Repair benches and small electronics workshops want one unit that runs both a hot air gun and a soldering iron.
We buy in both tools and the mains cord; we need the rework station that powers, regulates and parks them.

1. Volume is 50,000 a year. It sells at the low end of the market, so cost comes first after safety.
2. Either tool, or both together, must run from one 230 V 50 Hz supply through a detachable cord with a C13 connector.
3. The gun has a GX16 8-pin plug, a 700 W heater at 230 V, a type K thermocouple and a 24 V, 0.25 A blower. The blower's supply must adjust from 12 V or less to at least 22 V.
4. The iron has a GX16 5-pin plug, a 26 V, 50 W heater and a temperature sensor.
5. Air temperature up to 450 °C must be shown as a number. Airflow and iron temperature (at least 250 to 400 °C) must be readable with the power off, and stay as set.
6. Both tools must be adjustable for calibration without opening the unit.
7. Include a rest for the gun. Its round handle is 32 to 34 mm across and ends in a 40 mm collar below the nozzle. It balances 20 to 50 mm from the collar, on the handle side. With its cable it weighs 5 N.
8. Parking the gun must start its cool-down. A reed switch in the handle, about 30 mm from the collar, closes near a magnet.
9. A 20 N downward push anywhere on the rest must neither break it nor tip anything over.
10. Station and rest together: at most 170 mm wide, 190 mm deep, 160 mm high and 3 kg, without tools and cord.
11. Indoor bench use, eight hours a day, 10 to 35 °C. Earthed (class I), to IEC 60335-2-45.
12. We have moulding, presswork, welding, machining, painting and electronics assembly, and regular suppliers of castings, extrusions, turned parts, sheet plastics, wound goods, circuit boards and standard components.

The designer's answer:

**What the two tools ask for**

1. **Currents.** The gun's heater takes 700 / 230 = 3.0 A. With the iron and blower the station draws about 750 W, or 3.3 A. A 5 A fuse, a 6 A mains rocker and a gun socket rated 4 A cover this.

2. **Low-voltage supply: a mains transformer.** Its windings total 26 × 2.3 + 24 × 0.5 + 10 × 0.2 = 74 VA, so I take an 80 VA unit. A switching supply would be lighter, but the transformer is 1.65 kg of the station's 2.4 kg, and that weight helps keep the gun's rest from tipping the unit. With a 0.3 kg supply instead, about 1.05 kg remains, and a push of some 14 N on the outer edge of the rest would tip it.

**Where the gun lies**

3. **An upright case with the rest on its left side.** The housing is 100 wide and 142 high on its feet; the rest adds 53 mm, making 153 mm. Laid flat, the housing would make the width 137 + 53 = 190 mm, over the 170 limit. A rest on top would bring the height to about 190 mm, over 160. A loose stand would need ballast of its own. The gun's socket is the left one, so its cable need not cross the iron's.

4. **Keeping it upright.** The transformer sits 10 mm right of centre, which puts the centre of mass about 6 mm to the right. The rest's outer edge is 103 mm from the middle. With all feet under the case, their edges 40.6 mm out, a push of 23.5 × 46 / 62 = 17 N there would tip the station. So the left feet stand on a flange of the case, with their edges 60 mm out, and it takes 23.5 × 66 / 43 = 36 N, or 34 N with the gun parked.

5. **A trough sloping 20°.** The hot nozzle points up and away from the user, and the gun tends to slide down until its collar hangs on the rear edge. The trough is 35.6 mm wide, narrowing to 35 at a bead near the front lip. The bead is about 64 mm from the collar, so a gun that balances up to 50 mm from it does not rock. Two 10 × 2 mm magnets sit in the arms, about 32 mm from the collar, one on each side of the handle.

6. **Rest material and fixing.** Glass-filled polyamide, moulded with 1.8 mm walls, gives a stiff hollow bracket. Two M3 screws hold it, and ribs bear on the case 12 mm below them. A 20 N push on the outer edge, 54 mm from the case, pulls each screw with 20 × 54 / 12 / 2 = 45 N, and on the front corner it puts 20 × 57 / 16 = 71 N across the front screw. Both are light beside the proof load of an M3 screw of class 4.8, about 1.6 kN.

**A case that carries its own threads**

7. **An aluminium extrusion, 96 × 133 × 148 mm with 2 mm walls.** A folded steel cover would need added nuts or brackets at every screw. The extruded section has four screw ports along its corners and a 5 mm thick land for the rest's screws. A shallow groove along each side gives the fingers a hold. The flange for the left feet is 2 mm thick and reaches 15 mm out from the lower left edge. It stops 10 mm short of each end, clear of the bezels.

8. **One bezel for both ends.** The outline is symmetrical left to right, so one moulding fits front and rear. Each bezel clamps a 1 mm steel panel against the case with four M3 × 12 screws, which reach 9.5 mm into the ports.

**Controls that read with the power off**

9. **Two knobs with scales in the panel.** Airflow is marked 1 to 8. The iron's scale runs from 200 to 480 °C at one degree of turn per °C, which fits the potentiometers' 300°. The scales' rings and ticks are coined about 0.25 mm deep and inked, so their ink lies below the surface that fingers rub; the lettering is printed. Friction in the potentiometers holds the setting.

10. **Air temperature on three digits.** Two buttons step it. A dark red window covers the display. Two 4 mm holes let a trimming tool reach the calibration trimmers.

11. **One board behind the panel.** Separately mounted controls would each need hand wiring. Here display, lamp, button switches and potentiometers are soldered to one 80 × 94 mm board on 10 mm posts. Its lower edge stops above the sockets and rockers, which need the depth.

**Keeping mains, heat and fingers apart**

12. **Mains on the board** keeps to a strip along the upper edge, at least 6 mm from low-voltage copper. The board's circuit, including the trimmers and a relay that breaks both cores of the gun's heater, has its own layout.

13. **The gun's socket.** The pins on the ring beside the two mains pins are earthed returns. The gap between neighbouring pins is at least 2.4 mm; the nearest signal pin is 5.3 mm from mains. Protective earth takes the middle pin.

14. **Earth.** Each panel has a welded stud. The case and the transformer's frame are earthed at the transformer's rear bolt, through serrated washers on bare metal. The inlet's earth lug has a nut of its own.

15. **Heat.** The gun's triac drops about 1 V at 3 A, so it gives off 3 W; on a 16 K/W heat sink it runs some 50 K above the air inside. The blower's transistor may run hotter: as a linear regulator at 12 V and 0.25 A it would lose up to (34 - 12) × 0.25 = 5.5 W, or 140 K on its 25 K/W sink, which is too much. Unless the blower proves to take much less current at 12 V, it needs a larger sink or a switching circuit. The rear panel has a low and a high row of eleven slots, 2.5 mm wide, so that air can enter below and leave above.

**Making, at 50,000 a year**

- Case: extrude, saw, mill off the flange's ends with a form cutter, drill and tap in a jig, powder coat. The ports are open to the inside, so the die needs no separate core for each. Threads and earth points are masked.
- Panels: pierce and blank in progressive dies, weld on posts and studs, paint; ink and print the front. The narrowest web, at the top screw holes, is 1.5 mm.
- Bezels, knobs, knob caps, buttons: injection moulded ABS, cored from behind; flame-retardant grade for the bezels.
- Rest: injection moulded, cored from below, with one slide for the screw bosses.
- Window: cut from tinted polycarbonate sheet on a steel-rule die.
- Board: etched FR4, populated and soldered.
- Bought: transformer, sockets, rockers, inlet, semiconductors, heat sinks, magnets, feet and fasteners.

**Assembly**

1. Bolt the transformer into the case; fit the feet.
2. Solder the board, program and test it, and press on the buttons.
3. On the front panel, bond the window, fit the sockets, tighten their nuts and solder on their leads, then fit the earth lugs and rockers. Screw the board to its posts.
4. Cement the caps into the knobs and press the knobs on.
5. Plug in the harness; close the front with panel, bezel and four screws.
6. Through the open rear, fasten the earth lugs on the transformer's rear bolt.
7. Fit inlet, rocker and earth lugs to the rear panel; connect it and close the rear.
8. Glue the magnets into the rest and screw it on.
9. Test earth, insulation and heater cut-out; calibrate both tools.

**Check against the brief**

The changes asked for in 3, 7, 11 and 12 are not yet in the model below; all of them hold up its release.

1. Cost: not costed; parts, tooling and labour must be priced before release. The volume suits the tooling.
2. Supply: met by ratings; 3.3 A behind a 5 A fuse, C14 inlet.
3. Gun: socket and heater circuit met by ratings. Blower range narrowly missed: I estimate a start between 10.1 and 12.6 V, depending on component tolerance, and an end near 21.9 V. The resistors that set it need new values and closer tolerances, so that even the worst parts span 12 to 22 V. To be tested. Thermocouple: not shown; the board's layout must include a type K amplifier with cold-junction compensation.
4. Iron: heater met by rating, 26 V × 2.3 A = 60 W for 50 W. The sensor has two pins of the socket; its reading is to be tested.
5. Settings: scales and display met; iron marked 200 to 480 °C. Regulation to be tested once the firmware, which is separate work, is written.
6. Calibration from outside: access met, through the two 4 mm holes; the trimming range is to be tested.
7. Rest: met for the size of the handle, 32 to 34 mm; missed for seating the gun surely. The trough is plain, so a gun left short of its seat may slide, or stay there if friction is high. Stuck there it can miss the magnets and stay hot, so the trough must be steeper; trials with real guns must settle the slope.
8. Cool-down on parking: missed for a gun left short of its seat, which needs the steeper trough of 7; otherwise to be tested with the gun's reed switch and the firmware.
9. 20 N push: tipping met, even at the outer edge, where it takes 34 N with the gun parked and 36 N without. Strength of the rest: to be tested.
10. Size and mass: met; 153 × 172 × 142 mm, 2.4 kg, within 170 × 190 × 160 mm and 3 kg.
11. Safety and heating: missed at the gun's socket, otherwise to be tested, with heating over eight hours at 35 °C once the blower transistor's cooling is settled. One mains gap on the board, across the gun triac's gate resistor, is only about 1.8 mm; no working voltage stands across it. The gun's socket is a weak point: with the gun unplugged a finger can touch its pins, and its earth pin is no longer than the live ones. It needs an interlock that cuts both heater cores unless the plug is locked in, which costs a two-pole switch and panel space. The rocker is only 0.6 mm from the socket, so a place for the switch must still be found; the height limit leaves 160 - 142 = 18 mm for a taller panel.
12. Shop and suppliers: missed for the front panel's lettering, otherwise met. Printing is not in your list. The lettering must be coined and paint-filled instead, which takes a larger punch. Its characters must still be laid out, and a trial must show that the 1 mm panel stays flat.

design.py (build123d, millimetres) builds the pieces and their assembly, and ends with product, the parts list, where each made piece names the folder of its shop programs. Its other words: bodies: what moves as one, the first standing still; joins: how the copies of a body hold; joints: a tree, each at 0 in the pose drawn; holds_by: the pair that keeps a setting, or hand, or load; cables: drawn only; order: each copy with the way it comes from, and how far; show: about six seconds of the product at work; carries: the load of its use; yearly: how many are made in a year; spec: the ratings, loads, sizes and flows of such a product. Part 1 of 2:

FILE: design.py
"""Hot air and soldering rework station with the gun's cradle. Gun, iron and mains cord plug in, and are not part of it."""
from math import cos, radians, sin, tan

from build123d import *


# Housing. Places on the panels are (x, y) from the middle of the bezel.
WIDTH, HEIGHT = 100, 137
TOP_R, BOTTOM_R = 11, 6
GROOVE_Y, GROOVE_APEX, GROOVE_FLANK, GROOVE_R, GROOVE_BLEND = 32, 4.5, 20, 27, 10
CORNERS = [(x, y) for x in (-43.8, 43.8) for y in (60.2, -61.8)]
DRAFT = 1
M3_CORE, M3_CLEAR, M4_CLEAR = 2.5, 3.6, 4.5
CASE_INSET, CASE_WALL, CASE_LENGTH = 2, 2, 148
PORT_R, PORT_SLIT, PORT_THREAD = 3, 1.3, 12
LAND_W, LAND_T = 10, 5  # thicker wall for the cradle's screws
FOOT_D, FOOT_H, FOOT_X, FOOT_IN = 18, 7, (-52.5, 33), 21  # the left feet stand further out, against tipping by the cradle
OUTRIGGER, OUTRIGGER_ROOT, OUTRIGGER_END, OUTRIGGER_R = 15, 3, 10, 5  # flange for the left feet: reach, overlap with the wall, length milled off at each end
MID_Z = FOOT_H + HEIGHT / 2 - CASE_INSET
BEZEL_FACE, BEZEL_SKIRT, BEZEL_EDGE = 4, 6, 1.2
BEZEL_WALL, SKIRT_WALL = 1.7, 1.4
OPENING, OPENING_R, BEVEL = (81.5, 116.5), 7, 3
BORE_D, BORE_FLOOR, BOSS_D = 8, 1.5, 10.4
SHEET, PANEL_INSET, CUT_R = 1, 2.2, 0.5
CASE_Y = SHEET
REAR_Y = CASE_Y + CASE_LENGTH + SHEET

# Front panel
WINDOW_AT, WINDOW = (10.5, 30), (32, 15.5)
WINDOW_LAP = 3
BUTTONS, BUTTON_HOLE = [(-19.5, 32.5), (-19.5, 12)], 13
TRIMMERS, TRIMMER_HOLE = [(-8, 13.5), (-8, 3)], 4
LAMP_AT, LAMP_HOLE = (2.5, 12), 5.4
KNOBS = [(-23, -10.5), (18, -10.5)]
SHAFT_HOLE = 7
POINTING, POT_TURN = [97, -99], 300  # clockwise from the top
SOCKETS = [(-12.8, -46.8), (12.8, -46.8)]
SOCKET_HOLE, SOCKET_FLATS = 16.2, 15.2  # GX16 panel hole
SOCKET_FRONT, SOCKET_BORE = 7, 13.2
SOCKET_BACK, PIN_BACK = 8, 12
INSERT_GRIP = 0.02  # interference on the radius of a socket's insert and pins
GUN_PINS = [(4.3 * sin(radians(49.5 * k)), -4.3 * cos(radians(49.5 * k))) for k in range(-3, 4)] + [(0, 0)]
IRON_PINS = [(3.6 * sin(radians(67 * k)), -3.6 * cos(radians(67 * k))) for k in range(-2, 3)]
GUN_PIN_D, IRON_PIN_D = 1.2, 1.6
ROCKERS, ROCKER_CUT = [(-30.4, -46), (30.4, -46)], (13, 19.2)  # KCD1 cut-out
CATCH = SHEET + 0.2  # from a snap-in part's flange to its barbs: the sheet with its coat
ENGRAVED, TICK_W, RING_W, TICK_TAPER = 0.25, 0.7, 0.5, 30  # the dials' coined grooves; they are inked when the lettering is printed
SCALES = [  # centre and radius of the ring; angle from the top and length of each tick. The iron's dial has a degree for each kelvin.
    (KNOBS[0], 10.1, [(21 * k, 2 if k % 2 else 1) for k in range(-7, 8)]),
    (KNOBS[1], 9.4, [(celsius - 339, 1.2 if celsius % 50 == 25 else 2.3) for celsius in (*range(200, 451, 25), 480)]),
    (KNOBS[1], 10.6, [((fahrenheit - 32) / 1.8 - 339, 0.8) for fahrenheit in (392, 500, 600, 700, 800, 896)])]
POSTS = [(x, y) for x in (-35, 35) for y in (34.5, -27.5)]
POST_D, POST_H, POST_THREAD = 6, 10, 7
STUD_D, FRONT_STUD_L, FRONT_STUD = 4, 8, (0, -20)  # clear of a box spanner on the sockets' nuts

# Rear panel, seen from behind
INLET_AT, INLET_CUT = (16, 20), (27.4, 31.4)  # IEC 60320 C14 snap-in cut-out
MAINS_ROCKER, REAR_STUD, REAR_STUD_L = (-22, 20), (16, -10), 12
VENT, VENT_PITCH, VENT_COUNT, VENT_ROWS = (2.5, 16), 6, 11, (48, -48)

# Knob, its cap and the button cap
KNOB_GAP, KNOB_H, KNOB_WEB = 1, 15, 1.2
KNOB_SIDE = [(8.75, 0), (8.6, 2.5), (7.6, 4.5), (6.75, KNOB_H)]
KNOB_ROOM = [(7.3, 0), (7.1, 2), (6, 4.2), (5.5, 11)]
HUB_R, HUB_START = 4.1, 1.5
FLUTES, FLUTE_R, FLUTE_DEPTH = 20, 0.9, 0.4
SHAFT_D, SHAFT_ROOT, SHAFT_TEETH, SHAFT_GRIP = 6, 5.4, 18, 3  # 6 mm serrated potentiometer shaft
SLIT, SLIT_L = 1, 8  # the slit of the shaft
CAP_R, CAP_WALL, CAP_PROUD, POINTER_W, POINTER_T = 5.3, 1.1, 0.3, 1.2, 1
CAP_SEAT = KNOB_ROOM[-1][1] + KNOB_WEB
GRIP, CAP_PLAY = 0.045, 0.05  # on the radius: interference of pressed hubs, and room for the cap's cement
BUTTON_D, BUTTON_H, BUTTON_OUT, BUTTON_DOME, BUTTON_WALL = 12.2, 5.5, 2.5, 0.5, 1.3
FLANGE_R, FLANGE_T = 7.3, 1.4  # keeps the button behind the panel
STEM_D, STEM_H, STEM_GRIP, STROKE = 3.5, 12, 3, 0.25  # 6 x 6 x 12 tactile switch

# Cradle, from the middle of its lower front edge. The gun lies nozzle up, its collar hanging on the trough's rear edge.
CRADLE_AT = Vector(-78, 25, 73)
CRADLE_W, CRADLE_WALL = 50, 1.8
CRADLE_L, SLOPE = 68, 20  # long enough for the gun's weight to fall behind the lip
RISE = tan(radians(SLOPE))
TROUGH_R, TROUGH_Z = 17.8, 10
MOUTH = [(0, 21.8, 4), (0.6, 20.2, 5.7), (1.7, 19.1, 7.2), (3.2, 18.6, 8.8), (5, 18.5, 10.3)]  # y, radius, floor; straight above its middle
LIP = [(5, 18.2, 12), (5.5, 17.7, 13.2), (6.8, 17.5, 13.8)]
TROUGH_FROM = 7.6
ARM_Z, ARM_L, ARM_FALL, ARM_ROUND, ARM_R, LEDGE_H = 33.8, 43, 6.5, 3, 4, 5.8
SKIRT_Z, SKIRT_FROM = 4, 5  # the outer skirt is cut back for the screwdriver
MOUNT_Y, MOUNT_Z, MOUNT_D, RIB = (41, 57), 13, 8, 1.4
GUSSET_T, GUSSET_SLOPE = 1.1, 35
MOUNT_X = -WIDTH / 2 + CASE_INSET - CRADLE_AT.X
MOUNT_SEAT = CRADLE_W / 2 - CRADLE_WALL - 0.6
MAGNET_D, MAGNET_T, MAGNET_Y, MAGNET_Z = 10, 2, 33, 36

# Inside. Places on the board are (x, y) from its middle, seen from behind.
BOARD, BOARD_T, BOARD_R, BOARD_UP = (80, 94), 1.6, 2, 14.5
BOARD_Y = SHEET + POST_H
HEADERS = {  # first pin, turn, pitch, pins. Only the two ends of a heater's circuit have like plugs, and those work either way round.
    "mains": ((-5, 32.3), 90, 7.92, 2), "gun heater": ((33.7, 32.3), 90, 7.92, 2), "26 V": ((-4, -41), 0, 3.96, 2), "iron heater": ((-17, -41), 0, 3.96, 2),
    "10 V": ((-34, -32.5), 0, 2.5, 2), "24 V": ((30.5, -32.5), 0, 2.5, 3), "gun": ((16.5, -41), 0, 2.5, 5),
    "rockers": ((-28.2, -41), 0, 2, 4), "iron sensor": ((7, -41), 0, 2, 2)}
POWER = {"Gun triac": ((15, 40), 180, 5.08), "Iron triac": ((-4, -29), 0, 2.54), "Blower transistor": ((34, 6), -90, 2.54)}  # middle lead, turn, pitch
TO220, TO220_LEGS, TO220_BACK = (10, 4.5, 9), 5, 3.2
SINK, GUN_SINK, SINK_T = (13.2, 9.5, 19), (22, 10, 35), 0.8
SINK_TAB_PITCH, SINK_TAB_HOLE = GUN_SINK[0] - SINK_T, 1.7
LEAD_PITCH, LEAD_HOLE, POWER_HOLE, LAMP_LIFT = 2.54, 0.9, 1.1, 4.5
DISPLAY = (30.2, 16, 8)
POT_LUGS, POT_LUG_UP, POT_SLOT = 8.8, 0.5, (1.8, 2.1)
CORE, COIL, BOLT_PITCH, FRAME_T = (42, 79, 66), (66, 50, 38), 94, 1  # EI 76 x 42 in its frame
TRANSFORMER_X, TRANSFORMER_Y = 10, 84  # off centre, to balance the gun in its cradle
BOLTS_Y = [TRANSFORMER_Y + s * BOLT_PITCH / 2 for s in (-1, 1)]
FLOOR_Z = FOOT_H + CASE_WALL
LUG_T, LUG_L, LOCK_T, NUT_H = 0.8, 14, 0.5, 3.2
LEADS = {"230 V": [(27, 12), (27, 18)], "26 V": [(-27, -18), (-27, -12)], "24 V": [(-27, -6), (-27, 0)], "10 V": [(-27, 6), (-27, 12)]}
LEAD_Z = (CORE[2] + COIL[2]) / 2 + 3
ROCKER_TAGS = [(x, y) for x in (-4.5, 4.5) for y in (0, -7)]  # two poles
ROCKER_BACK, ROCKER_PIVOT, ROCKER_TILT = 17, -1, 13
INLET_TAGS, INLET_BACK = {"L": (-7, -9), "N": (7, 3), "E": (0, 10)}, 26

LOW = (Align.CENTER, Align.CENTER, Align.MIN)
HIGH = (Align.CENTER, Align.CENTER, Align.MAX)


def outline(inset):
    """Corners (x, y, radius) of the housing's section, so far inside the bezel's edge."""
    x, y, a = WIDTH / 2 - inset, HEIGHT / 2 - inset, radians(GROOVE_FLANK)
    deep = GROOVE_APEX + inset / cos(a) - inset
    half = deep / tan(a)
    right = [(x, -y, BOTTOM_R - inset), (x, GROOVE_Y - half, GROOVE_BLEND - inset), (x - deep, GROOVE_Y, GROOVE_R + inset),
             (x, GROOVE_Y + half, GROOVE_BLEND - inset), (x, y, TOP_R - inset)]
    return right + [(-x, y, r) for x, y, r in reversed(right)]


def rounded(corners):
    with BuildSketch() as sketch:
        Polygon(*[c[:2] for c in corners], align=None)
        for x, y, r in corners:
            if r:
                fillet(sketch.vertices().sort_by_distance((x, y, 0))[0], r)
    return sketch.sketch


def opening(more):
    with BuildSketch() as sketch:
        RectangleRounded(OPENING[0] + 2 * more, OPENING[1] + 2 * more, OPENING_R + more)
    return sketch.sketch


def drafted(sketch, start, stop, angle):
    """The sketch drawn from one height to another, narrowing by the angle."""
    with BuildPart() as prism:
        extrude(Pos(Z=start) * sketch, stop - start, dir=(0, 0, 1))
        draft(prism.faces().sort_by(Axis.Z)[1:-1], Plane.XY.offset(start), angle)
    return prism.part


def turned(profile):
    """A solid of revolution about z, from (radius, z) points."""
    with BuildPart() as part:
        with BuildSketch(Plane.XZ):
            Polygon(*profile, align=None)
        revolve()
    return part.part


def on_dial(centre, angle, r):
    return Vector(centre) + Vector(0, r).rotate(Axis.Z, -angle)


def outward(x, y):
    """At a corner screw, x pointing into the corner."""
    return Pos(x, y) * Rot(Z=(0 if x > 0 else 180) + (45 if x * y > 0 else -45))


def on_board(x, y):
    return -x, y - BOARD_UP


def case_section():
    with BuildSketch() as section:
        add(rounded(outline(CASE_INSET)))
        add(rounded(outline(CASE_INSET + CASE_WALL)), mode=Mode.SUBTRACT)
        with Locations(*[outward(*at) for at in CORNERS]):  # screw ports, open toward the inside
            Circle(PORT_R)
            Rectangle(PORT_R, 2 * PORT_R, align=(Align.MIN, Align.CENTER))
            Circle(M3_CORE / 2, mode=Mode.SUBTRACT)
            Rectangle(2 * PORT_R, PORT_SLIT, align=(Align.MAX, Align.CENTER), mode=Mode.SUBTRACT)
        with Locations((CASE_INSET - WIDTH / 2 + LAND_T / 2, CRADLE_AT.Z + MOUNT_Z - MID_Z)):
            RectangleRounded(LAND_T, LAND_W, 1)
        add(rounded(outline(CASE_INSET)), mode=Mode.INTERSECT)
    return section.sketch


def case_holes():
    """Mouth, direction, diameter and depth of each hole in the case; the M3 ones are tapped."""
    floor, side = FOOT_H - MID_Z, CASE_INSET - WIDTH / 2
    return ([((x, y, z), (0, 0, way), 3, PORT_THREAD) for x, y in CORNERS for z, way in ((0, -1), (-CASE_LENGTH, 1))]
            + [((side, CRADLE_AT.Z + MOUNT_Z - MID_Z, CASE_Y - CRADLE_AT.Y - y), (1, 0, 0), 3, LAND_T) for y in MOUNT_Y]
            + [((TRANSFORMER_X, floor, CASE_Y - y), (0, 1, 0), M4_CLEAR, CASE_WALL) for y in BOLTS_Y])


def make_case():
    with BuildPart() as outrigger:
        with Locations((CASE_INSET - WIDTH / 2 + OUTRIGGER_ROOT, FOOT_H - MID_Z, -CASE_LENGTH / 2)):
            Box(OUTRIGGER + OUTRIGGER_ROOT, CASE_WALL, CASE_LENGTH - 2 * OUTRIGGER_END, align=(Align.MAX, Align.MIN, Align.CENTER))
        fillet(outrigger.edges().filter_by(Axis.Y).group_by(Axis.X)[0], OUTRIGGER_R)
        for side in (0, -1):
            chamfer(outrigger.edges().group_by(Axis.Y)[side], 0.5)
    with BuildPart() as case:
        extrude(case_section(), CASE_LENGTH, dir=(0, 0, -1))
        add(outrigger.part)
        for at, way, d, depth in case_holes():
            with Locations(Plane(at, z_dir=way)):
                Cylinder(d / 2, depth, align=LOW, mode=Mode.SUBTRACT)
    return case.part


def make_bezel():
    with BuildPart() as hollow:
        add(drafted(rounded(outline(SKIRT_WALL)), -BEZEL_SKIRT, BEZEL_FACE - BEZEL_WALL, DRAFT))
        loft([opening(BEZEL_WALL - 0.3), Pos(Z=BEZEL_FACE) * opening(BEZEL_WALL + BEVEL)], mode=Mode.SUBTRACT)
        with BuildSketch():  # screw bosses, joined to the skirt
            with Locations(*[outward(*at) * Pos(BOSS_D / 4, 0) for at in CORNERS]):
                SlotCenterToCenter(BOSS_D / 2, BOSS_D)
        extrude(amount=BEZEL_FACE, mode=Mode.SUBTRACT)
    with BuildPart() as bezel:
        add(drafted(rounded(outline(0)), -BEZEL_SKIRT, BEZEL_FACE, DRAFT))
        fillet(bezel.edges().group_by(Axis.Z)[-1], BEZEL_EDGE)
        add(hollow.part, mode=Mode.SUBTRACT)
        extrude(opening(0), BEZEL_FACE, mode=Mode.SUBTRACT)
        chamfer(bezel.faces().sort_by(Axis.Z)[-1].inner_wires()[0].edges(), BEVEL)
        with Locations(*[(x, y, BEZEL_FACE) for x, y in CORNERS]):
            CounterBoreHole(M3_CLEAR / 2, BORE_D / 2, BEZEL_FACE - BORE_FLOOR, BEZEL_FACE)
    return bezel.part


def control_holes():
    return [(BUTTONS, BUTTON_HOLE), (TRIMMERS, TRIMMER_HOLE), ([LAMP_AT], LAMP_HOLE), (KNOBS, SHAFT_HOLE)]


def dials():
    """The grooves of the scales, which the coining punch sinks into the front panel."""
    with BuildPart() as grooves:
        for centre, r, ticks in SCALES:
            with BuildSketch(Plane.XY.offset(SHEET)):
                SlotArc(Edge.make_three_point_arc(*[on_dial(centre, angle, r) for angle in (ticks[0][0], 0, ticks[-1][0])]), RING_W)
            extrude(amount=0.02 - ENGRAVED, taper=TICK_TAPER)
            with BuildSketch(Plane.XY.offset(SHEET)):
                for angle, length in ticks:
                    SlotCenterPoint(on_dial(centre, angle, r + length / 2), on_dial(centre, angle, r + length), TICK_W)
            extrude(amount=-ENGRAVED, taper=TICK_TAPER)
    return grooves.part


def make_front_panel():
    with BuildSketch() as socket_hole:
        Circle(SOCKET_HOLE / 2)
        Rectangle(SOCKET_FLATS, 2 * SOCKET_HOLE, mode=Mode.INTERSECT)
    with BuildPart() as panel:
        with BuildSketch():
            add(rounded(outline(PANEL_INSET)))
            with Locations(*SOCKETS):
                add(socket_hole.sketch, mode=Mode.SUBTRACT)
            for places, size in (([WINDOW_AT], WINDOW), (ROCKERS, ROCKER_CUT)):
                with Locations(*places):
                    RectangleRounded(*size, CUT_R, mode=Mode.SUBTRACT)
            for places, d in (*control_holes(), (CORNERS, M3_CLEAR)):
                with Locations(*places):
                    Circle(d / 2, mode=Mode.SUBTRACT)
        extrude(amount=SHEET)
        add(dials(), mode=Mode.SUBTRACT)
    return panel.part


def make_window():
    with BuildPart() as window:
        with BuildSketch():
            RectangleRounded(*[s + 2 * WINDOW_LAP for s in WINDOW], 1)
        extrude(amount=SHEET)
    return window.part


def vents():
    return [((k - (VENT_COUNT - 1) / 2) * VENT_PITCH, y) for y in VENT_ROWS for k in range(VENT_COUNT)]


def make_rear_panel():
    with BuildPart() as panel:
        with BuildSketch():
            add(rounded(outline(PANEL_INSET)))
            for at, size in ((INLET_AT, INLET_CUT), (MAINS_ROCKER, ROCKER_CUT)):
                with Locations(at):
                    RectangleRounded(*size, CUT_R, mode=Mode.SUBTRACT)
            with Locations(*vents()):
                SlotOverall(VENT[1], VENT[0], rotation=90, mode=Mode.SUBTRACT)
            with Locations(*CORNERS):
                Circle(M3_CLEAR / 2, mode=Mode.SUBTRACT)
        extrude(amount=SHEET)
    return panel.part


def serration(less=0):
    with BuildSketch() as star:
        Polygon(*[Vector((SHAFT_ROOT if k % 2 else SHAFT_D) / 2 - less, 0).rotate(Axis.Z, k * 180 / SHAFT_TEETH) for k in range(2 * SHAFT_TEETH)], align=None)
    return star.sketch


def pointer():
    """The blade of the knob's cap: over the rim and down the grip."""
    (r0, z0), (r1, z1) = KNOB_SIDE[2:]
    lean, top = (r0 - r1) / (z1 - z0), KNOB_H + CAP_PROUD
    with BuildPart() as blade:
        with BuildSketch(Plane.YZ):
            Polygon((r0, z0), (r1 - lean * CAP_PROUD, top), (CAP_R - CAP_WALL / 2, top), (CAP_R - CAP_WALL / 2, CAP_SEAT),
                    (r0 - POINTER_T - lean * (CAP_SEAT - z0), CAP_SEAT), (r0 - POINTER_T + 0.1, z0), align=None)
        extrude(amount=POINTER_W / 2, both=True)
    return blade.part


def make_knob():
    (r0, z0), (r1, z1) = KNOB_SIDE[2:]
    deep = KNOB_ROOM[-1][1]
    with BuildPart() as seat:  # of the pointer
        with BuildSketch(Plane.YZ):
            Polygon((r0 + 1, z0), (r0 + 1, KNOB_H), (0, KNOB_H), (0, CAP_SEAT), (r1 - POINTER_T + 0.2, CAP_SEAT), (r0 - POINTER_T + 0.1, z0), align=None)
        extrude(amount=POINTER_W / 2, both=True)
        draft(seat.faces().filter_by(Axis.X), Plane.XY.offset(z0), -0.6)
    with BuildPart() as knob:
        add(turned([*KNOB_SIDE, (CAP_R, KNOB_H), (CAP_R, CAP_SEAT), (0, CAP_SEAT), (0, HUB_START), (HUB_R, HUB_START), (HUB_R + 0.15, deep), *KNOB_ROOM[::-1]]))
        loft([Pos(Z=z) * serration(less) for z, less in ((0, -0.1), (deep - SHAFT_GRIP, GRIP), (deep, GRIP))], ruled=True, mode=Mode.SUBTRACT)
        out = FLUTE_R - FLUTE_DEPTH
        with Locations(*[Rot(Z=(k + 0.5) * 360 / FLUTES) for k in range(1, FLUTES - 1)]):
            with Locations(Plane((0, r0 + out, z0), z_dir=(0, r1 - r0, z1 - z0))):
                Cylinder(FLUTE_R, KNOB_H, align=LOW, mode=Mode.SUBTRACT)
        add(seat.part, mode=Mode.SUBTRACT)
    return knob.part


def make_knob_cap():
    top, r = KNOB_H + CAP_PROUD, CAP_R - CAP_PLAY
    with BuildPart() as cap:
        add(turned([(0, top), (r, top), (r, CAP_SEAT + 0.3), (r - 0.3, CAP_SEAT), (r - CAP_WALL, CAP_SEAT), (r - CAP_WALL - 0.1, top - CAP_WALL), (0, top - CAP_WALL)]))
        fillet(cap.edges().group_by(Axis.Z)[-1], CAP_PROUD)
        add(pointer())
    return cap.part


def make_button():
    r, stem, roof = BUTTON_D / 2, STEM_D / 2 - GRIP, BUTTON_H - BUTTON_OUT + STEM_H - BOARD_Y
    with BuildPart() as button:
        with BuildSketch(Plane.XZ) as section:
            with BuildLine():
                dome = TangentArc((0, BUTTON_H), (r - 0.1, BUTTON_H - BUTTON_DOME), tangent=(1, 0))
                Polyline(dome @ 1, (r, FLANGE_T), (FLANGE_R, FLANGE_T), (FLANGE_R, 0), (r - BUTTON_WALL + 0.1, 0), (r - BUTTON_WALL, roof - 0.2), (stem + 1.2, roof), (stem + 1.1, roof - STEM_GRIP),
                         (stem + 0.3, roof - STEM_GRIP), (stem, roof - STEM_GRIP + 0.3), (stem, roof), (0, roof), dome @ 0)
            make_face()
            for corner, radius in ((dome @ 1, 0.6), ((r, FLANGE_T), 0.3), ((r - BUTTON_WALL, roof), 0.4), ((stem + 1.2, roof), 0.3)):
                fillet(section.vertices().sort_by_distance(corner)[0], radius)
        revolve()
        with Locations((0, 0, roof - 0.4)):  # parts the hub into two sprung jaws
            Box(2 * (stem + 2), SLIT, STEM_GRIP, align=HIGH, mode=Mode.SUBTRACT)
    return button.part

def u_section(y, r, floor):
    """A round-bottomed U across the cradle, its sides drafted."""
    a, high = radians(DRAFT), 60
    x, z = r * cos(a), floor + r - r * sin(a)
    with BuildSketch(Plane.XZ.offset(-y)) as section:
        with BuildLine():
            ThreePointArc((-x, z), (0, floor), (x, z))
            Polyline((x, z), (x + high * tan(a), z + high), (-x - high * tan(a), z + high), (-x, z))
        make_face()
    return section.sketch

def cradle_body(wall=0):
    """The cradle's outer form, or the room that lies one wall inside it."""
    drop, half, end = wall / cos(radians(SLOPE)), CRADLE_W / 2, CRADLE_L + 5
    ledge = lambda y: TROUGH_Z + LEDGE_H - drop + y * RISE
    arm, horn = ARM_L - wall, CRADLE_L - 2.5 - wall
    with BuildPart() as roof:
        with BuildSketch(Plane.XZ.offset(1)):
            with BuildLine():
                top = ARM_Z - drop - RISE
                crown = TangentArc((half, top), (TROUGH_R - 0.5, top - ARM_FALL), tangent=(-1, 0))
                Polyline(crown @ 0, (half, -40), (0, -40), (0, top - ARM_FALL), crown @ 1)
            make_face()
            mirror(about=Plane.YZ)
        extrude(amount=2 * end, dir=(0, 1, RISE))
    with BuildPart() as body:
        with BuildSketch():
            with Locations((0, CRADLE_L / 2)):
                RectangleRounded(CRADLE_W - 2 * wall - 0.1, CRADLE_L - 2 * wall, 0.8)
        extrude(amount=60, taper=DRAFT)
        add(roof.part, mode=Mode.INTERSECT)
        side = [(-1, 0, 0), (end, 0, 0), (end, ledge(horn) - (end - horn) / RISE, 0), (horn, ledge(horn), 0), (arm + ARM_R, ledge(arm + ARM_R), ARM_R + wall),
                (arm, ARM_Z + 0.6 - drop + arm * RISE, ARM_ROUND - wall), (-1, ARM_Z + 0.6 - drop - RISE, 0)]
        extrude(Plane.YZ * rounded(side), half, both=True, mode=Mode.INTERSECT)
        trough = lambda y: u_section(y, TROUGH_R + wall, TROUGH_Z - drop + y * RISE)
        if wall:
            loft([trough(-1), trough(end)], mode=Mode.SUBTRACT)
            (y0, r0, z0), (y1, r1, z1) = MOUTH[2], MOUTH[-1]
            loft([u_section(0, r0 + wall, z0 - y0 * RISE - drop), u_section(y1 + wall, r1 + wall, z1 + wall * RISE - drop)], mode=Mode.SUBTRACT)
        else:
            loft([u_section(*LIP[-1]), trough(TROUGH_FROM), trough(end)], ruled=True, mode=Mode.SUBTRACT)
            for rows in (MOUTH, LIP):
                loft([u_section(*row) for row in rows], mode=Mode.SUBTRACT)
    return body.part


def skirt_cut():
    """What is left open under the trough, toward the outside and the rear."""
    far = 2 * CRADLE_L
    with BuildPart() as cut:
        with BuildSketch():
            with Locations((CRADLE_W / 2 - 5, SKIRT_FROM)):
                Rectangle(far, far, align=(Align.MAX, Align.MIN))
        extrude(amount=CRADLE_L, taper=3)
        split(bisect_by=Plane((0, 0, SKIRT_Z), z_dir=(0, RISE, -1)))
    return cut.part


def magnet_place(side):
    x = CRADLE_W / 2 - CRADLE_WALL - 0.05 - MAGNET_Z * tan(radians(DRAFT))
    return Pos(side * x, MAGNET_Y, MAGNET_Z) * Rot(Y=-side * (90 + DRAFT))


def make_cradle():
    with BuildPart() as room:
        add(cradle_body(CRADLE_WALL))
        with BuildSketch(Plane.XY.offset(MAGNET_Z - MAGNET_D)):  # ribs on both sides of each magnet
            with Locations((0, MAGNET_Y)):
                with GridLocations(0, MAGNET_D + RIB + 0.3, 1, 2):
                    Rectangle(CRADLE_W, RIB - 0.4)
        extrude(amount=30, taper=-0.6, mode=Mode.SUBTRACT)
    with BuildPart() as gusset:  # props the trough from between the screws
        with BuildSketch():
            with Locations((0, sum(MOUNT_Y) / 2)):
                Rectangle(CRADLE_W, GUSSET_T)
        extrude(amount=CRADLE_L, taper=-0.55)
        split(bisect_by=Plane((CRADLE_W / 2, 0, SKIRT_Z), z_dir=(tan(radians(GUSSET_SLOPE)), 0, 1)))
        add(cradle_body(CRADLE_WALL / 2), mode=Mode.INTERSECT)
    with BuildPart() as cradle:
        add(cradle_body())
        add(room.part, mode=Mode.SUBTRACT)
        add(skirt_cut(), mode=Mode.SUBTRACT)
        add(gusset.part)
        for y in MOUNT_Y:
            with BuildSketch(Plane.YZ.offset(MOUNT_X)):  # boss and its rib, which bear on the case
                with Locations((y, MOUNT_Z)):
                    Circle(MOUNT_D / 2 - 0.2)
                    Rectangle(RIB, MOUNT_Z - 1, align=(Align.CENTER, Align.MAX))
            extrude(amount=CRADLE_W / 2 - 1 - MOUNT_X, taper=-DRAFT)
            with BuildSketch(Plane.YZ.offset(MOUNT_SEAT)):  # flat seat for the screw's head
                with Locations((y, MOUNT_Z)):
                    Circle(MOUNT_D / 2 - 0.5)
            extrude(amount=1.5, taper=-40)
            with Locations(Plane((MOUNT_X, y, MOUNT_Z), z_dir=(1, 0, 0))):
                Hole(M3_CLEAR / 2, MOUNT_X - MOUNT_SEAT)
    return cradle.part


def make_board():
    with BuildPart() as board:
        with BuildSketch():
            RectangleRounded(*BOARD, BOARD_R)
            with Locations(*[on_board(*at) for at in POSTS]):
                Circle(M3_CLEAR / 2, mode=Mode.SUBTRACT)
            with Locations(on_board(*LAMP_AT)):
                with GridLocations(LEAD_PITCH, 0, 2, 1):
                    Circle(LEAD_HOLE / 2, mode=Mode.SUBTRACT)
            for at, turn, pitch in POWER.values():
                with Locations(Pos(*at) * Rot(Z=turn)):
                    with GridLocations(pitch, 0, 3, 1):
                        Circle(POWER_HOLE / 2, mode=Mode.SUBTRACT)
            with Locations(POWER["Gun triac"][0]):
                with GridLocations(SINK_TAB_PITCH, 0, 2, 1):
                    Circle(SINK_TAB_HOLE / 2, mode=Mode.SUBTRACT)
            with Locations(*[on_board(x, y + POT_LUG_UP) for x, y in KNOBS]):
                with GridLocations(POT_LUGS, 0, 2, 1):
                    SlotOverall(*POT_SLOT[::-1], rotation=90, mode=Mode.SUBTRACT)
        extrude(amount=BOARD_T)
    return board.part


# Bought parts

def make_screw(d, length):
    """ISO 7045 pan head with a cross recess."""
    r, h = {3: (2.8, 2.4), 4: (4, 3.1)}[d]
    with BuildPart() as screw:
        Cylinder(r, h, align=LOW)
        fillet(screw.edges().group_by(Axis.Z)[-1], 0.55 * h)
        Cylinder(d / 2, length, align=HIGH)
        for plane in (Plane.XZ, Plane.YZ):
            with BuildSketch(plane):
                Polygon((-0.55 * d, h), (-0.15 * d, 0.3 * h), (0.15 * d, 0.3 * h), (0.55 * d, h), align=None)
            extrude(amount=0.12 * d, both=True, mode=Mode.SUBTRACT)
    return screw.part


def make_nut(d, flats, high):
    with BuildPart() as nut:
        with BuildSketch():
            RegularPolygon(flats / 2, 6, major_radius=False)
            Circle(d / 2, mode=Mode.SUBTRACT)
        extrude(amount=high)
    return nut.part


def make_ring(bore, d, high):
    return turned([(bore / 2, 0), (d / 2, 0), (d / 2, high), (bore / 2, high)])


def make_post():
    return turned([(0, 0), (POST_D / 2, 0), (POST_D / 2, POST_H), (1.5, POST_H), (1.5, POST_H - POST_THREAD), (0, POST_H - POST_THREAD)])


def make_foot():
    return turned([(0, 0), (FOOT_D / 2, 0), (0.42 * FOOT_D, -FOOT_H), (0, -FOOT_H)])


def make_lug():
    with BuildPart() as lug:
        with BuildSketch():
            Circle(4)
            Rectangle(3.6, LUG_L, align=(Align.CENTER, Align.MIN))
            Circle(2.15, mode=Mode.SUBTRACT)
        extrude(amount=LUG_T)
        with Locations((0, LUG_L - 3, 0)):
            Box(3.6, 6, 3.6, align=LOW)
    return lug.part


def make_lamp():
    with BuildPart() as lamp:
        Cylinder(2.5, 8.6, align=LOW)
        fillet(lamp.edges().group_by(Axis.Z)[-1], 2.45)
        Cylinder(2.9, 1, align=LOW)
        with GridLocations(LEAD_PITCH, 0, 2, 1):
            Box(0.5, 0.5, LAMP_LIFT + BOARD_T + 1, align=HIGH)
    return lamp.part


def make_display():
    with BuildPart() as display:
        Box(*DISPLAY, align=LOW)
        with BuildSketch(Plane.XY.offset(DISPLAY[2])):
            with GridLocations(10, 0, 3, 1):
                with GridLocations(0, 4.6, 1, 3):
                    Rectangle(3.6, 0.9)
                with GridLocations(4.9, 4.6, 2, 2):
                    Rectangle(0.9, 3.5)
        extrude(amount=-0.2, mode=Mode.SUBTRACT)
    return display.part


def make_pot():
    with BuildPart() as pot:
        Box(9.8, 11, 6.8, align=LOW)
        with Locations((0, 0, 6.8)):
            Hole(SHAFT_D / 2 + 0.05, 5)
    return pot.part


def make_pot_shaft():
    tip = BOARD_Y + KNOB_GAP + KNOB_ROOM[-1][1]
    with BuildPart() as shaft:
        with Locations((0, 0, 1.8)):
            Cylinder(SHAFT_D / 2, BOARD_Y - 1.8, align=LOW)
        extrude(Pos(Z=BOARD_Y) * serration(), tip - BOARD_Y)
        with Locations((0, 0, tip)):
            Box(2 * SHAFT_D, SLIT, SLIT_L, align=HIGH, mode=Mode.SUBTRACT)
    return shaft.part


def make_tact():
    with BuildPart() as tact:
        Box(6, 6, 3.6, align=LOW)
        with Locations((0, 0, 3.6)):
            Hole(STEM_D / 2 + 0.05, 2 + STROKE)
    return tact.part


def make_tact_stem():
    return turned([(0, 1.6), (STEM_D / 2, 1.6), (STEM_D / 2, STEM_H), (0, STEM_H)])


def make_to220(pitch):
    with BuildPart() as device:
        with Locations((0, TO220_BACK, TO220_LEGS)):
            Box(*TO220, align=(Align.CENTER, Align.MAX, Align.MIN))
            Box(TO220[0], 1.3, 15.5, align=(Align.CENTER, Align.MAX, Align.MIN))
        with BuildSketch(Plane.XZ):
            for k in (-1, 0, 1):
                lead = [(k * pitch, -BOARD_T - 1), (k * pitch, 1), (k * LEAD_PITCH, TO220_LEGS)]
                Polygon(*[(x + 0.45, z) for x, z in lead], *[(x - 0.45, z) for x, z in lead[::-1]], align=None)
        extrude(amount=0.25, both=True)
    return device.part


def make_sink(size, tabs=False):
    """A channel that clips over a TO-220 case; the large one stands on two solder tabs."""
    behind = (Align.CENTER, Align.MAX, Align.MIN)
    with BuildPart() as sink:
        with Locations((0, TO220_BACK + SINK_T, TO220_LEGS)):
            Box(*size, align=behind)
        with Locations((0, TO220_BACK, TO220_LEGS)):
            Box(size[0] - 2 * SINK_T, *size[1:], align=behind, mode=Mode.SUBTRACT)
        with Locations((0, TO220_BACK - TO220[1], TO220_LEGS + 2)):
            Box(size[0], SINK_T, 5, align=behind)
        if tabs:
            with GridLocations(SINK_TAB_PITCH, 0, 2, 1):
                Box(SINK_T, 3, TO220_LEGS, align=LOW)
                Box(SINK_T, 1.2, BOARD_T + 1, align=HIGH)
    return sink.part


def barbs(half, width):
    """Two catches that spring out behind a panel."""
    with BuildPart() as pair:
        with BuildSketch(Plane.YZ):
            Polygon((half - 0.5, -CATCH), (half + 0.5, -CATCH), (half - 0.1, -CATCH - 4), (half - 0.5, -CATCH - 4), align=None)
        extrude(amount=width / 2, both=True)
        mirror(about=Plane.XZ)
    return pair.part


def make_rocker():
    with BuildPart() as rocker:
        Box(15, 21, 2, align=LOW)
        chamfer(rocker.edges().group_by(Axis.Z)[-1], 1.1)
        with BuildSketch():
            RectangleRounded(15, 21, 0.8)
        extrude(amount=2, mode=Mode.INTERSECT)
        Box(ROCKER_CUT[0] - 0.3, ROCKER_CUT[1] - 0.3, 11, align=HIGH)
        add(barbs(ROCKER_CUT[1] / 2, 5))
        with Locations(*ROCKER_TAGS):
            Box(3.2, 0.8, ROCKER_BACK, align=HIGH)
        with Locations((0, 0, 2)):
            Box(10.6, 16.4, 9, align=HIGH, mode=Mode.SUBTRACT)
        with Locations((0, 0, ROCKER_PIVOT)):
            Cylinder(1.05, 12, rotation=(0, 90, 0), mode=Mode.SUBTRACT)
    return rocker.part


def make_paddle():
    with BuildPart() as paddle:
        with BuildSketch(Plane.YZ):
            with BuildLine():
                face = ThreePointArc((-6.2, 5), (0, 4.2), (6.2, 5))
                ThreePointArc(face @ 1, (8, 0), (7.7, -2))
                Line((7.7, -2), (-7.7, -2))
                ThreePointArc((-7.7, -2), (-8, 0), face @ 0)
            make_face()
        extrude(amount=5.1, both=True)
        Cylinder(1, 11.9, rotation=(0, 90, 0))
    return paddle.part


def make_socket():
    """GX16 shell: M16 x 1 for the plug's ring in front, and for the nut behind."""
    r = SOCKET_BORE / 2
    with BuildPart() as shell:
        add(turned([(r, -SOCKET_BACK), (8, -SOCKET_BACK), (8, 0), (9.5, 0), (9.5, 1.2), (9.1, 1.6), (7.5, 1.6), (7.5, 2.4), (8, 2.8),
                    (8, SOCKET_FRONT - 0.5), (7.5, SOCKET_FRONT), (r + 0.3, SOCKET_FRONT), (r, SOCKET_FRONT - 0.3)]))
        with GridLocations(SOCKET_FLATS - 0.2 + 2, 0, 2, 1):
            Box(2, 16, SOCKET_BACK, align=HIGH, mode=Mode.SUBTRACT)
    return shell.part


def make_insert(pins, d):
    r = SOCKET_BORE / 2 + INSERT_GRIP
    with BuildPart() as insert:
        add(turned([(0, -SOCKET_BACK), (r, -SOCKET_BACK), (r, SOCKET_FRONT - 0.5), (6.1, SOCKET_FRONT - 0.5), (6.1, 0), (0, 0)]))
        with Locations((0, 6.1)):  # key
            Cylinder(0.45, SOCKET_FRONT - 1, align=LOW)
        with Locations(*pins):
            Hole(d / 2 - INSERT_GRIP, SOCKET_BACK)
    return insert.part


def make_pin(d):
    with BuildPart() as pin:
        with Locations((0, 0, -PIN_BACK)):
            Cylinder(d / 2, PIN_BACK + SOCKET_FRONT - 1.5, align=LOW)
        fillet(pin.edges().group_by(Axis.Z)[-1], 0.45 * d)
    return pin.part


def make_inlet():
    w, h = INLET_CUT
    with BuildPart() as inlet:
        with BuildSketch():
            RectangleRounded(w + 3, h + 3, 2)
        extrude(amount=2.5)
        Box(w - 0.3, h - 0.3, 18, align=HIGH)
        add(barbs(h / 2, 8))
        with Locations(*INLET_TAGS.values()):
            Box(4.8, 0.8, INLET_BACK, align=HIGH)
        with BuildSketch(Plane.XY.offset(2.5)):  # IEC 60320 C14 mouth
            Polygon((-12.2, -3), (12.2, -3), (12.2, 8.5), (7.2, 13.5), (-7.2, 13.5), (-12.2, 8.5), align=None)
        extrude(amount=-17, mode=Mode.SUBTRACT)
        with Locations((-7, 3, -14.5), (7, 3, -14.5), (0, 7, -14.5)):
            Box(2, 4, 13, align=LOW)
        with Locations((0, -9.5, 2.5)):  # fuse drawer
            Box(24, 8.5, 1, align=LOW)
    return inlet.part


def make_transformer():
    with BuildPart() as transformer:
        Box(*CORE, align=LOW)
        Box(CORE[0], BOLT_PITCH + 12, FRAME_T, align=LOW)
        with GridLocations(0, BOLT_PITCH, 1, 2):
            Hole(2.5)
        with BuildSketch(Plane.XY.offset((CORE[2] - COIL[2]) / 2)):
            RectangleRounded(*COIL[:2], 5)
        extrude(amount=COIL[2])
        with Locations(*[(*at, LEAD_Z) for pair in LEADS.values() for at in pair]):  # sleeves of the flying leads
            Cylinder(1.5, 4, align=HIGH)
    return transformer.part


# Places

def front(at=(0, 0), y=0, turn=0):
    """On the front panel, z toward the user."""
    return Pos(at[0], y, MID_Z + at[1]) * Rot(X=90) * Rot(Z=turn)


def rear(at=(0, 0), y=REAR_Y, turn=0):
    return Pos(-at[0], y, MID_Z + at[1]) * Rot(Z=180) * Rot(X=90) * Rot(Z=turn)


def point(place, *at):
    return (place * Pos(*at)).position


BOARD_PLACE = rear((0, BOARD_UP), BOARD_Y)
POWER_PLACES = [BOARD_PLACE * Pos(*at, BOARD_T) * Rot(Z=turn) for at, turn, pitch in POWER.values()]
TRANSFORMER_PLACE = Pos(TRANSFORMER_X, TRANSFORMER_Y, FLOOR_Z)
ROCKER_PLACES = [front(ROCKERS[0]), front(ROCKERS[1]), rear(MAINS_ROCKER)]
KNOB_PLACES = [front(at, -KNOB_GAP, -angle) for at, angle in zip(KNOBS, POINTING)]
FRONT_STUD_PLACE, REAR_STUD_PLACE = rear((-FRONT_STUD[0], FRONT_STUD[1]), SHEET), front((-REAR_STUD[0], REAR_STUD[1]), REAR_Y - SHEET)
BOLT_PLACES = [Pos(TRANSFORMER_X, y, FLOOR_Z + FRAME_T) for y in BOLTS_Y]
STACKS = [  # the seat under each M4 nut and its serrated washer, and the turns of the earth lugs that they clamp
    (FRONT_STUD_PLACE, (180, 220, 140)),
    (BOLT_PLACES[0], ()), (BOLT_PLACES[1], ()), (BOLT_PLACES[1] * Pos(Z=LOCK_T + NUT_H), (50, -10)),
    (REAR_STUD_PLACE, (90,)), (REAR_STUD_PLACE * Pos(Z=LUG_T + LOCK_T + NUT_H), (180,))]
LUG_PLACES = [seat * Pos(Z=k * LUG_T) * Rot(Z=turn) for seat, turns in STACKS for k, turn in enumerate(turns)]
WASHER_PLACES = [seat * Pos(Z=len(turns) * LUG_T) for seat, turns in STACKS]
HEAD_PLACES = [Pos(TRANSFORMER_X, y, FOOT_H) * Rot(X=180) for y in BOLTS_Y]

if __name__ == "__main__":
    bezel, knob, cap, button, paddle, socket = make_bezel(), make_knob(), make_knob_cap(), make_button(), make_paddle(), make_socket()
    case_screw, board_screw, bolt, nut = make_screw(3, 12), make_screw(3, 6), make_screw(4, 14), make_nut(4, 7, NUT_H)
    rocker, gun_pin, iron_pin, lug = make_rocker(), make_pin(GUN_PIN_D), make_pin(IRON_PIN_D), make_lug()
    assembly = Compound(children=[
        front(y=CASE_Y) * make_case(),  # Case-1
        front() * bezel,  # Bezel-1
        rear() * bezel,  # Bezel-2
        front(y=CASE_Y) * make_front_panel(),  # Front panel-1
        front(WINDOW_AT, 2 * SHEET) * make_window(),  # Window-1
        rear(y=REAR_Y - SHEET) * make_rear_panel(),  # Rear panel-1
        *[front(at, -BORE_FLOOR) * case_screw for at in CORNERS],  # Case screw
        *[rear(at, REAR_Y + BORE_FLOOR) * case_screw for at in CORNERS],  # Case screw
        *[Pos(x, CASE_Y + y, FOOT_H) * make_foot() for x in FOOT_X for y in (FOOT_IN, CASE_LENGTH - FOOT_IN)],  # Foot
        Pos(CRADLE_AT) * make_cradle(),  # Cradle-1
        *[Pos(CRADLE_AT) * magnet_place(side) * Cylinder(MAGNET_D / 2, MAGNET_T, align=LOW) for side in (-1, 1)],  # Magnet
        *[Pos(CRADLE_AT) * Pos(MOUNT_SEAT, y, MOUNT_Z) * Rot(Y=-90) * case_screw for y in MOUNT_Y],  # Cradle screw
        *[place * knob for place in KNOB_PLACES],  # Knob
        *[place * cap for place in KNOB_PLACES],  # Knob cap
        *[front(at, BUTTON_H - BUTTON_OUT) * button for at in BUTTONS],  # Button
        BOARD_PLACE * make_board(),  # Board-1
        *[rear((-x, y), SHEET) * make_post() for x, y in POSTS],  # Post
        *[rear((-x, y), BOARD_Y + BOARD_T) * make_ring(3.2, 7, LOCK_T) for x, y in POSTS],  # Board washer
        *[rear((-x, y), BOARD_Y + BOARD_T + LOCK_T) * board_screw for x, y in POSTS],  # Board screw
        *[front(at, BOARD_Y) * make_pot() for at in KNOBS],  # Potentiometer
        *[front(at, BOARD_Y, -angle) * make_pot_shaft() for at, angle in zip(KNOBS, POINTING)],  # Potentiometer shaft
        *[front(at, BOARD_Y) * make_tact() for at in BUTTONS],  # Tactile switch
        *[front(at, BOARD_Y) * make_tact_stem() for at in BUTTONS],  # Switch stem
        POWER_PLACES[0] * make_to220(POWER["Gun triac"][2]),  # Gun triac-1
        POWER_PLACES[1] * make_to220(POWER["Iron triac"][2]),  # Iron triac-1
        POWER_PLACES[2] * make_to220(POWER["Blower transistor"][2]),  # Blower transistor-1
        POWER_PLACES[0] * make_sink(GUN_SINK, tabs=True),  # Gun heat sink-1
        *[place * make_sink(SINK) for place in POWER_PLACES[1:]],  # Heat sink
        front(WINDOW_AT, BOARD_Y) * make_display(),  # LED display-1
        front(LAMP_AT, BOARD_Y - LAMP_LIFT) * make_lamp(),  # Heater lamp-1
        *[place * rocker for place in ROCKER_PLACES],  # Rocker switch
        *[place * Pos(Z=ROCKER_PIVOT) * Rot(X=ROCKER_TILT) * paddle for place in ROCKER_PLACES],  # Rocker paddle
        front(SOCKETS[0]) * socket,  # Gun socket-1
        front(SOCKETS[0]) * make_insert(GUN_PINS, GUN_PIN_D),  # Gun socket insert-1
        *[front(SOCKETS[0]) * Pos(*at) * gun_pin for at in GUN_PINS],  # Gun socket pin
        front(SOCKETS[1]) * socket,  # Iron socket-1
        front(SOCKETS[1]) * make_insert(IRON_PINS, IRON_PIN_D),  # Iron socket insert-1
        *[front(SOCKETS[1]) * Pos(*at) * iron_pin for at in IRON_PINS],  # Iron socket pin
        *[front(at, SHEET + LOCK_T) * make_ring(SOCKET_HOLE, 19, LOCK_T) for at in SOCKETS],  # Socket washer
        *[front(at, SHEET + LOCK_T + 3, 90) * make_nut(16, 19, 3) for at in SOCKETS],  # Socket nut
        rear(INLET_AT) * make_inlet(),  # Mains inlet-1
        TRANSFORMER_PLACE * make_transformer(),  # Transformer-1
        *[place * Pos(Z=LOCK_T) * bolt for place in HEAD_PLACES],  # Transformer screw

        FRONT_STUD_PLACE * Cylinder(STUD_D / 2, FRONT_STUD_L, align=LOW),  # Welded earth stud-1
        REAR_STUD_PLACE * Cylinder(STUD_D / 2, REAR_STUD_L, align=LOW),  # Earth stud-1
        *[place * lug for place in LUG_PLACES],  # Earth lug

        *[place * make_ring(4.3, 8, LOCK_T) for place in WASHER_PLACES + HEAD_PLACES],  # Lock washer
        *[place * Pos(Z=LOCK_T) * nut for place in WASHER_PLACES],  # Nut
    ])


# Wiring. Each end is a terminal and the way that a wire leaves it. All wires are insulated for 300 V.
# Leads end in plugs at the board, in push-on receptacles at inlet and rockers, and in ring lugs; only the sockets' pins are soldered.
# The plugs, receptacles, sleeves and the slack for opening the panels are left out

def end(place, at, way):
    return point(place, *at), point(place, *way) - place.position


def header(name, pin):
    at, turn, pitch, _ = HEADERS[name]
    return end(BOARD_PLACE * Pos(*at) * Rot(Z=turn), (pitch * (pin - 1), 0, BOARD_T), (0, 0, 1))


def wire(colour, d, a, b, *via):
    """From terminal a to terminal b, past the points via."""
    spots = [a[0], *map(Vector, via), b[0]]
    ways = [a[1], *[(q - p).normalized() for p, q in zip(spots, spots[2:])], -b[1]]
    return {"d": d, "finish": f"{colour} plastic", "through": [["frame", list(p), list(w)] for p, w in zip(spots, ways)]}


inlet = {name: end(rear(INLET_AT), (*at, -INLET_BACK), (0, 0, -1)) for name, at in INLET_TAGS.items()}
gun_switch, iron_switch, mains_switch = [[end(place, (*at, -ROCKER_BACK), (0, 0, -1)) for at in ROCKER_TAGS] for place in ROCKER_PLACES]
winding = {name: [end(TRANSFORMER_PLACE, (*at, LEAD_Z), (0, 0, 1)) for at in pair] for name, pair in LEADS.items()}
gun, iron = [[end(front(at), (*pin, -PIN_BACK), (0, 0, -1)) for pin in pins] for at, pins in zip(SOCKETS, (GUN_PINS, IRON_PINS))]
front_earth, gun_earth, iron_earth, case_to_front, case_earth, inlet_earth, rear_earth = [end(place, (0, LUG_L, 1.8), (0, 1, 0.6)) for place in LUG_PLACES]
WIRES = [
    # Mains runs high in the case. The primary's receptacles have piggy-back tabs for the board's lead.
    wire("brown", 2, inlet["L"], mains_switch[0], (8, 114, 94)),
    wire("blue", 2, inlet["N"], mains_switch[2], (-2, 114, 102)),
    wire("brown", 2, mains_switch[1], winding["230 V"][0], (30, 110, 86)),
    wire("blue", 2, mains_switch[3], winding["230 V"][1], (26, 118, 83), (36, 108, 76)),
    wire("brown", 2, mains_switch[1], header("mains", 1), (24, 104, 102), (7, 50, 119)),
    wire("blue", 2, mains_switch[3], header("mains", 2), (18, 104, 98), (4, 52, 126)),
    wire("red", 2, header("gun heater", 1), gun[0], (-33, 42, 110), (-22, 40, 44)),
    wire("blue", 2, header("gun heater", 2), gun[1], (-36, 46, 114), (-27, 42, 42)),
    # Earth: one wire to each lug, none thinner than the live cores. The board's ground is earthed through one of its posts.
    wire("green", 2, inlet["E"], inlet_earth, (-30, 114, 98), (-38, 134, 72)),
    wire("green", 2, rear_earth, case_earth, (-8, 139, 38), (12, 146, 26)),
    wire("green", 2, case_to_front, front_earth, (-16, 141, 20), (-30, 116, 15), (-26, 50, 15), (-4, 28, 16), (0, 9, 30)),
    wire("green", 2, gun_earth, gun[7], (-10, 10, 38), (-12, 22, 33)),
    wire("green", 2, iron_earth, iron[2], (10, 10, 38), (8, 24, 30)),
    # Low voltage. The gun's two outer leads are earthed returns, and take the pins beside its heater's.
    *[wire("grey", 1.4, header("gun", k + 1), gun[6 - k], (-15 - 1.5 * k, 30, 36)) for k in range(5)],
    *[wire("grey", 1.2, header("rockers", k + 1), gun_switch[k], (22, 34 + 2 * k, 39), (-24, 35 + 2 * k, 27)) for k in (0, 1)],
    *[wire("grey", 1.2, header("rockers", k + 3), iron_switch[2 + k], (30 + k, 28 + 3 * k, 36)) for k in (0, 1)],
    wire("orange", 2, winding["26 V"][0], iron_switch[0], (-19, 54, 66), (-12, 39, 38), (14, 38, 30)),
    wire("orange", 2, iron_switch[1], header("26 V", 1), (22, 34, 26), (7, 32, 42)),
    wire("orange", 2, winding["26 V"][1], header("26 V", 2), (-18, 54, 72), (-12, 38, 52)),
    *[wire("purple", 1.4, winding["24 V"][k], header("24 V", 2 * k + 1), (-24 - 3 * k, 68, 74), (-32 - 3 * k, 38, 58)) for k in (0, 1)],
    *[wire("white", 1.4, winding["10 V"][k], header("10 V", k + 1), (-12, 82 + 3 * k, 81), (26, 42 + 3 * k, 83), (34 - 2 * k, 30, 60)) for k in (0, 1)],
    *[wire("black", 2, header("iron heater", k + 1), iron[4 - k], (17 - 3 * k, 30, 36)) for k in (0, 1)],
    *[wire("grey", 1.2, header("iron sensor", k + 1), iron[k], (0, 28 + 2 * k, 39)) for k in (0, 1)],
]


def copies(name, count, first=1):
    return [f"{name}-{k}" for k in range(first, first + count)]


def put(names, way, travel=20):
    return {"put": [names] if isinstance(names, str) else names, "from": way, "travel": travel}


def made(folder, material, finish):
    return {"folder": folder, "material": material, "finish": finish}


def unit(name, finish, material, grams, **more):
    return {"bought": name, "finish": finish, "material": material, "grams": grams, **more}


def thread(male, d, pitch, start, stop):
    return [{"male": male, "d": d, "pitch": pitch, "from": [0, 0, start], "to": [0, 0, stop]}]


def fastened(k, *path):
    """The steps that put on the lugs, washer and nut of the k-th stack."""
    first = 1 + sum(len(turns) for seat, turns in STACKS[:k - 1])
    return [{"put": [name], "path": path} for name in (*copies("Earth lug", len(STACKS[k - 1][1]), first), f"Lock washer-{k}", f"Nut-{k}")]


FRONT, BACK, UP, DOWN, LEFT = [0, -1, 0], [0, 1, 0], [0, 0, 1], [0, 0, -1], [-1, 0, 0]
BLACK, RED = "#1b1b1c plastic", "#c0201a plastic"
POT, TACT = "potentiometer 9 mm 10k linear, 6 mm split serrated shaft", "tactile switch 6 x 6 x 12, 1.6 N"
ROCKER = "two-pole rocker switch KCD1 250 V 6 A"
GX8, GX5 = "GX16-8 panel socket 250 V 4 A", "GX16-5 panel socket 250 V 5 A"
SINKS = ["Gun heat sink-1", *copies("Heat sink", 2)]
SWITCHES = ("gun switch", "iron switch", "mains switch")

product = {
    "name": "Hot air and soldering rework station",
    "yearly": 50000,
    "pieces": {
        "Case": made("case", "aluminium 6063-T6", "black paint"),
        "Bezel": made("bezel", "ABS V0", BLACK),
        "Front panel": made("front_panel", "steel DC01", "#e2e4ea paint"),
        "Window": made("window", "PC", "#1c0808 plastic"),
        "Rear panel": made("rear_panel", "steel DC01", "black paint"),
        "Cradle": made("cradle", "PA6-GF30", "#333335 plastic"),
        "Knob": made("knob", "ABS", BLACK),
        "Knob cap": made("knob_cap", "ABS", RED),
        "Button": made("button", "ABS", RED),
        "Board": made("board", "FR4", "green plastic"),
        "Case screw": {"bought": "ISO7045 M3x12", "finish": "blackened steel"},
        "Cradle screw": {"bought": "ISO7045 M3x12", "finish": "blackened steel"},
        "Board screw": {"bought": "ISO7045 M3x6"},
        "Board washer": {"bought": "DIN137 M3"},
        "Transformer screw": {"bought": "ISO7045 M4x14"},
        "Nut": {"bought": "ISO4032 M4"},
        "Lock washer": unit("serrated lock washer DIN 6798 A M4", "zinc steel", "spring steel", 0.2),  # bonds case, transformer and lugs through oxide and varnish
        "Post": unit("weld bush ISO 13918 IT M3", "copper", "mild steel S235", 1.8, threads=thread(False, 3, 0.5, POST_H, POST_H - POST_THREAD)),
        "Welded earth stud": unit(f"weld stud ISO 13918 PT M4 x {FRONT_STUD_L}", "copper", "mild steel S235", 0.8, threads=thread(True, 4, 0.7, 0, FRONT_STUD_L)),
        "Earth stud": unit(f"weld stud ISO 13918 PT M4 x {REAR_STUD_L}", "copper", "mild steel S235", 1.2, threads=thread(True, 4, 0.7, 0, REAR_STUD_L)),
        "Earth lug": unit("crimp ring terminal M4, tinned", "tin", "brass", 0.8),
        "Foot": {"bought": f"FOOT {FOOT_D}x{FOOT_H}"},
        "Magnet": {"bought": f"MAGNET {MAGNET_D}x{MAGNET_T}"},
        "Potentiometer": unit(POT, "zinc steel", "steel", 3),
        "Potentiometer shaft": unit(POT, BLACK, "acetal", 1),
        "Tactile switch": unit(TACT, BLACK, "PA6", 0.3),
        "Switch stem": unit(TACT, BLACK, "PA6", 0.1),
        "LED display": unit("LED display, three digits of 10 mm, red, common cathode", "#401010 plastic", "epoxy", 4),
        "Heater lamp": unit("red LED lamp 5 mm, long leads", "#5a1010 plastic", "epoxy", 0.3),
        "Gun triac": unit("triac BTA16-600B, TO-220 with insulated tab, leads splayed", BLACK, "epoxy", 2),
        "Iron triac": unit("triac BTA16-600B, TO-220 with insulated tab", BLACK, "epoxy", 2),
        "Blower transistor": unit("transistor TIP122, TO-220", BLACK, "epoxy", 2),
        "Gun heat sink": unit("clip-on heat sink for TO-220 with solder tabs, tinned copper, 16 K/W", "tin", "copper", 11),
        "Heat sink": unit("clip-on heat sink for TO-220, 25 K/W", "aluminium", "aluminium", 2),
        "Rocker switch": unit(ROCKER, BLACK, "PA6", 3),
        "Rocker paddle": unit(ROCKER, BLACK, "PA6", 1),
        "Gun socket": unit(GX8, "chrome", "zinc", 7, threads=thread(True, 16, 1, 0, -SOCKET_BACK)),
        "Gun socket insert": unit(GX8, BLACK, "PA6", 1.5),
        "Gun socket pin": unit(GX8, "chrome", "brass", 0.2),
        "Iron socket": unit(GX5, "chrome", "zinc", 7, threads=thread(True, 16, 1, 0, -SOCKET_BACK)),
        "Iron socket insert": unit(GX5, BLACK, "PA6", 1.5),
        "Iron socket pin": unit(GX5, "chrome", "brass", 0.3),
        "Socket washer": unit("GX16 toothed lock washer", "zinc steel", "spring steel", 0.3),  # earths the shell on bare metal
        "Socket nut": unit("GX16 panel nut M16 x 1", "chrome", "brass", 3, threads=thread(False, 16, 1, 0, 3)),
        "Mains inlet": unit("IEC 60320 C14 inlet 250 V 10 A, snap-in, with a 5 A fuse in its drawer", BLACK, "PA6", 14),
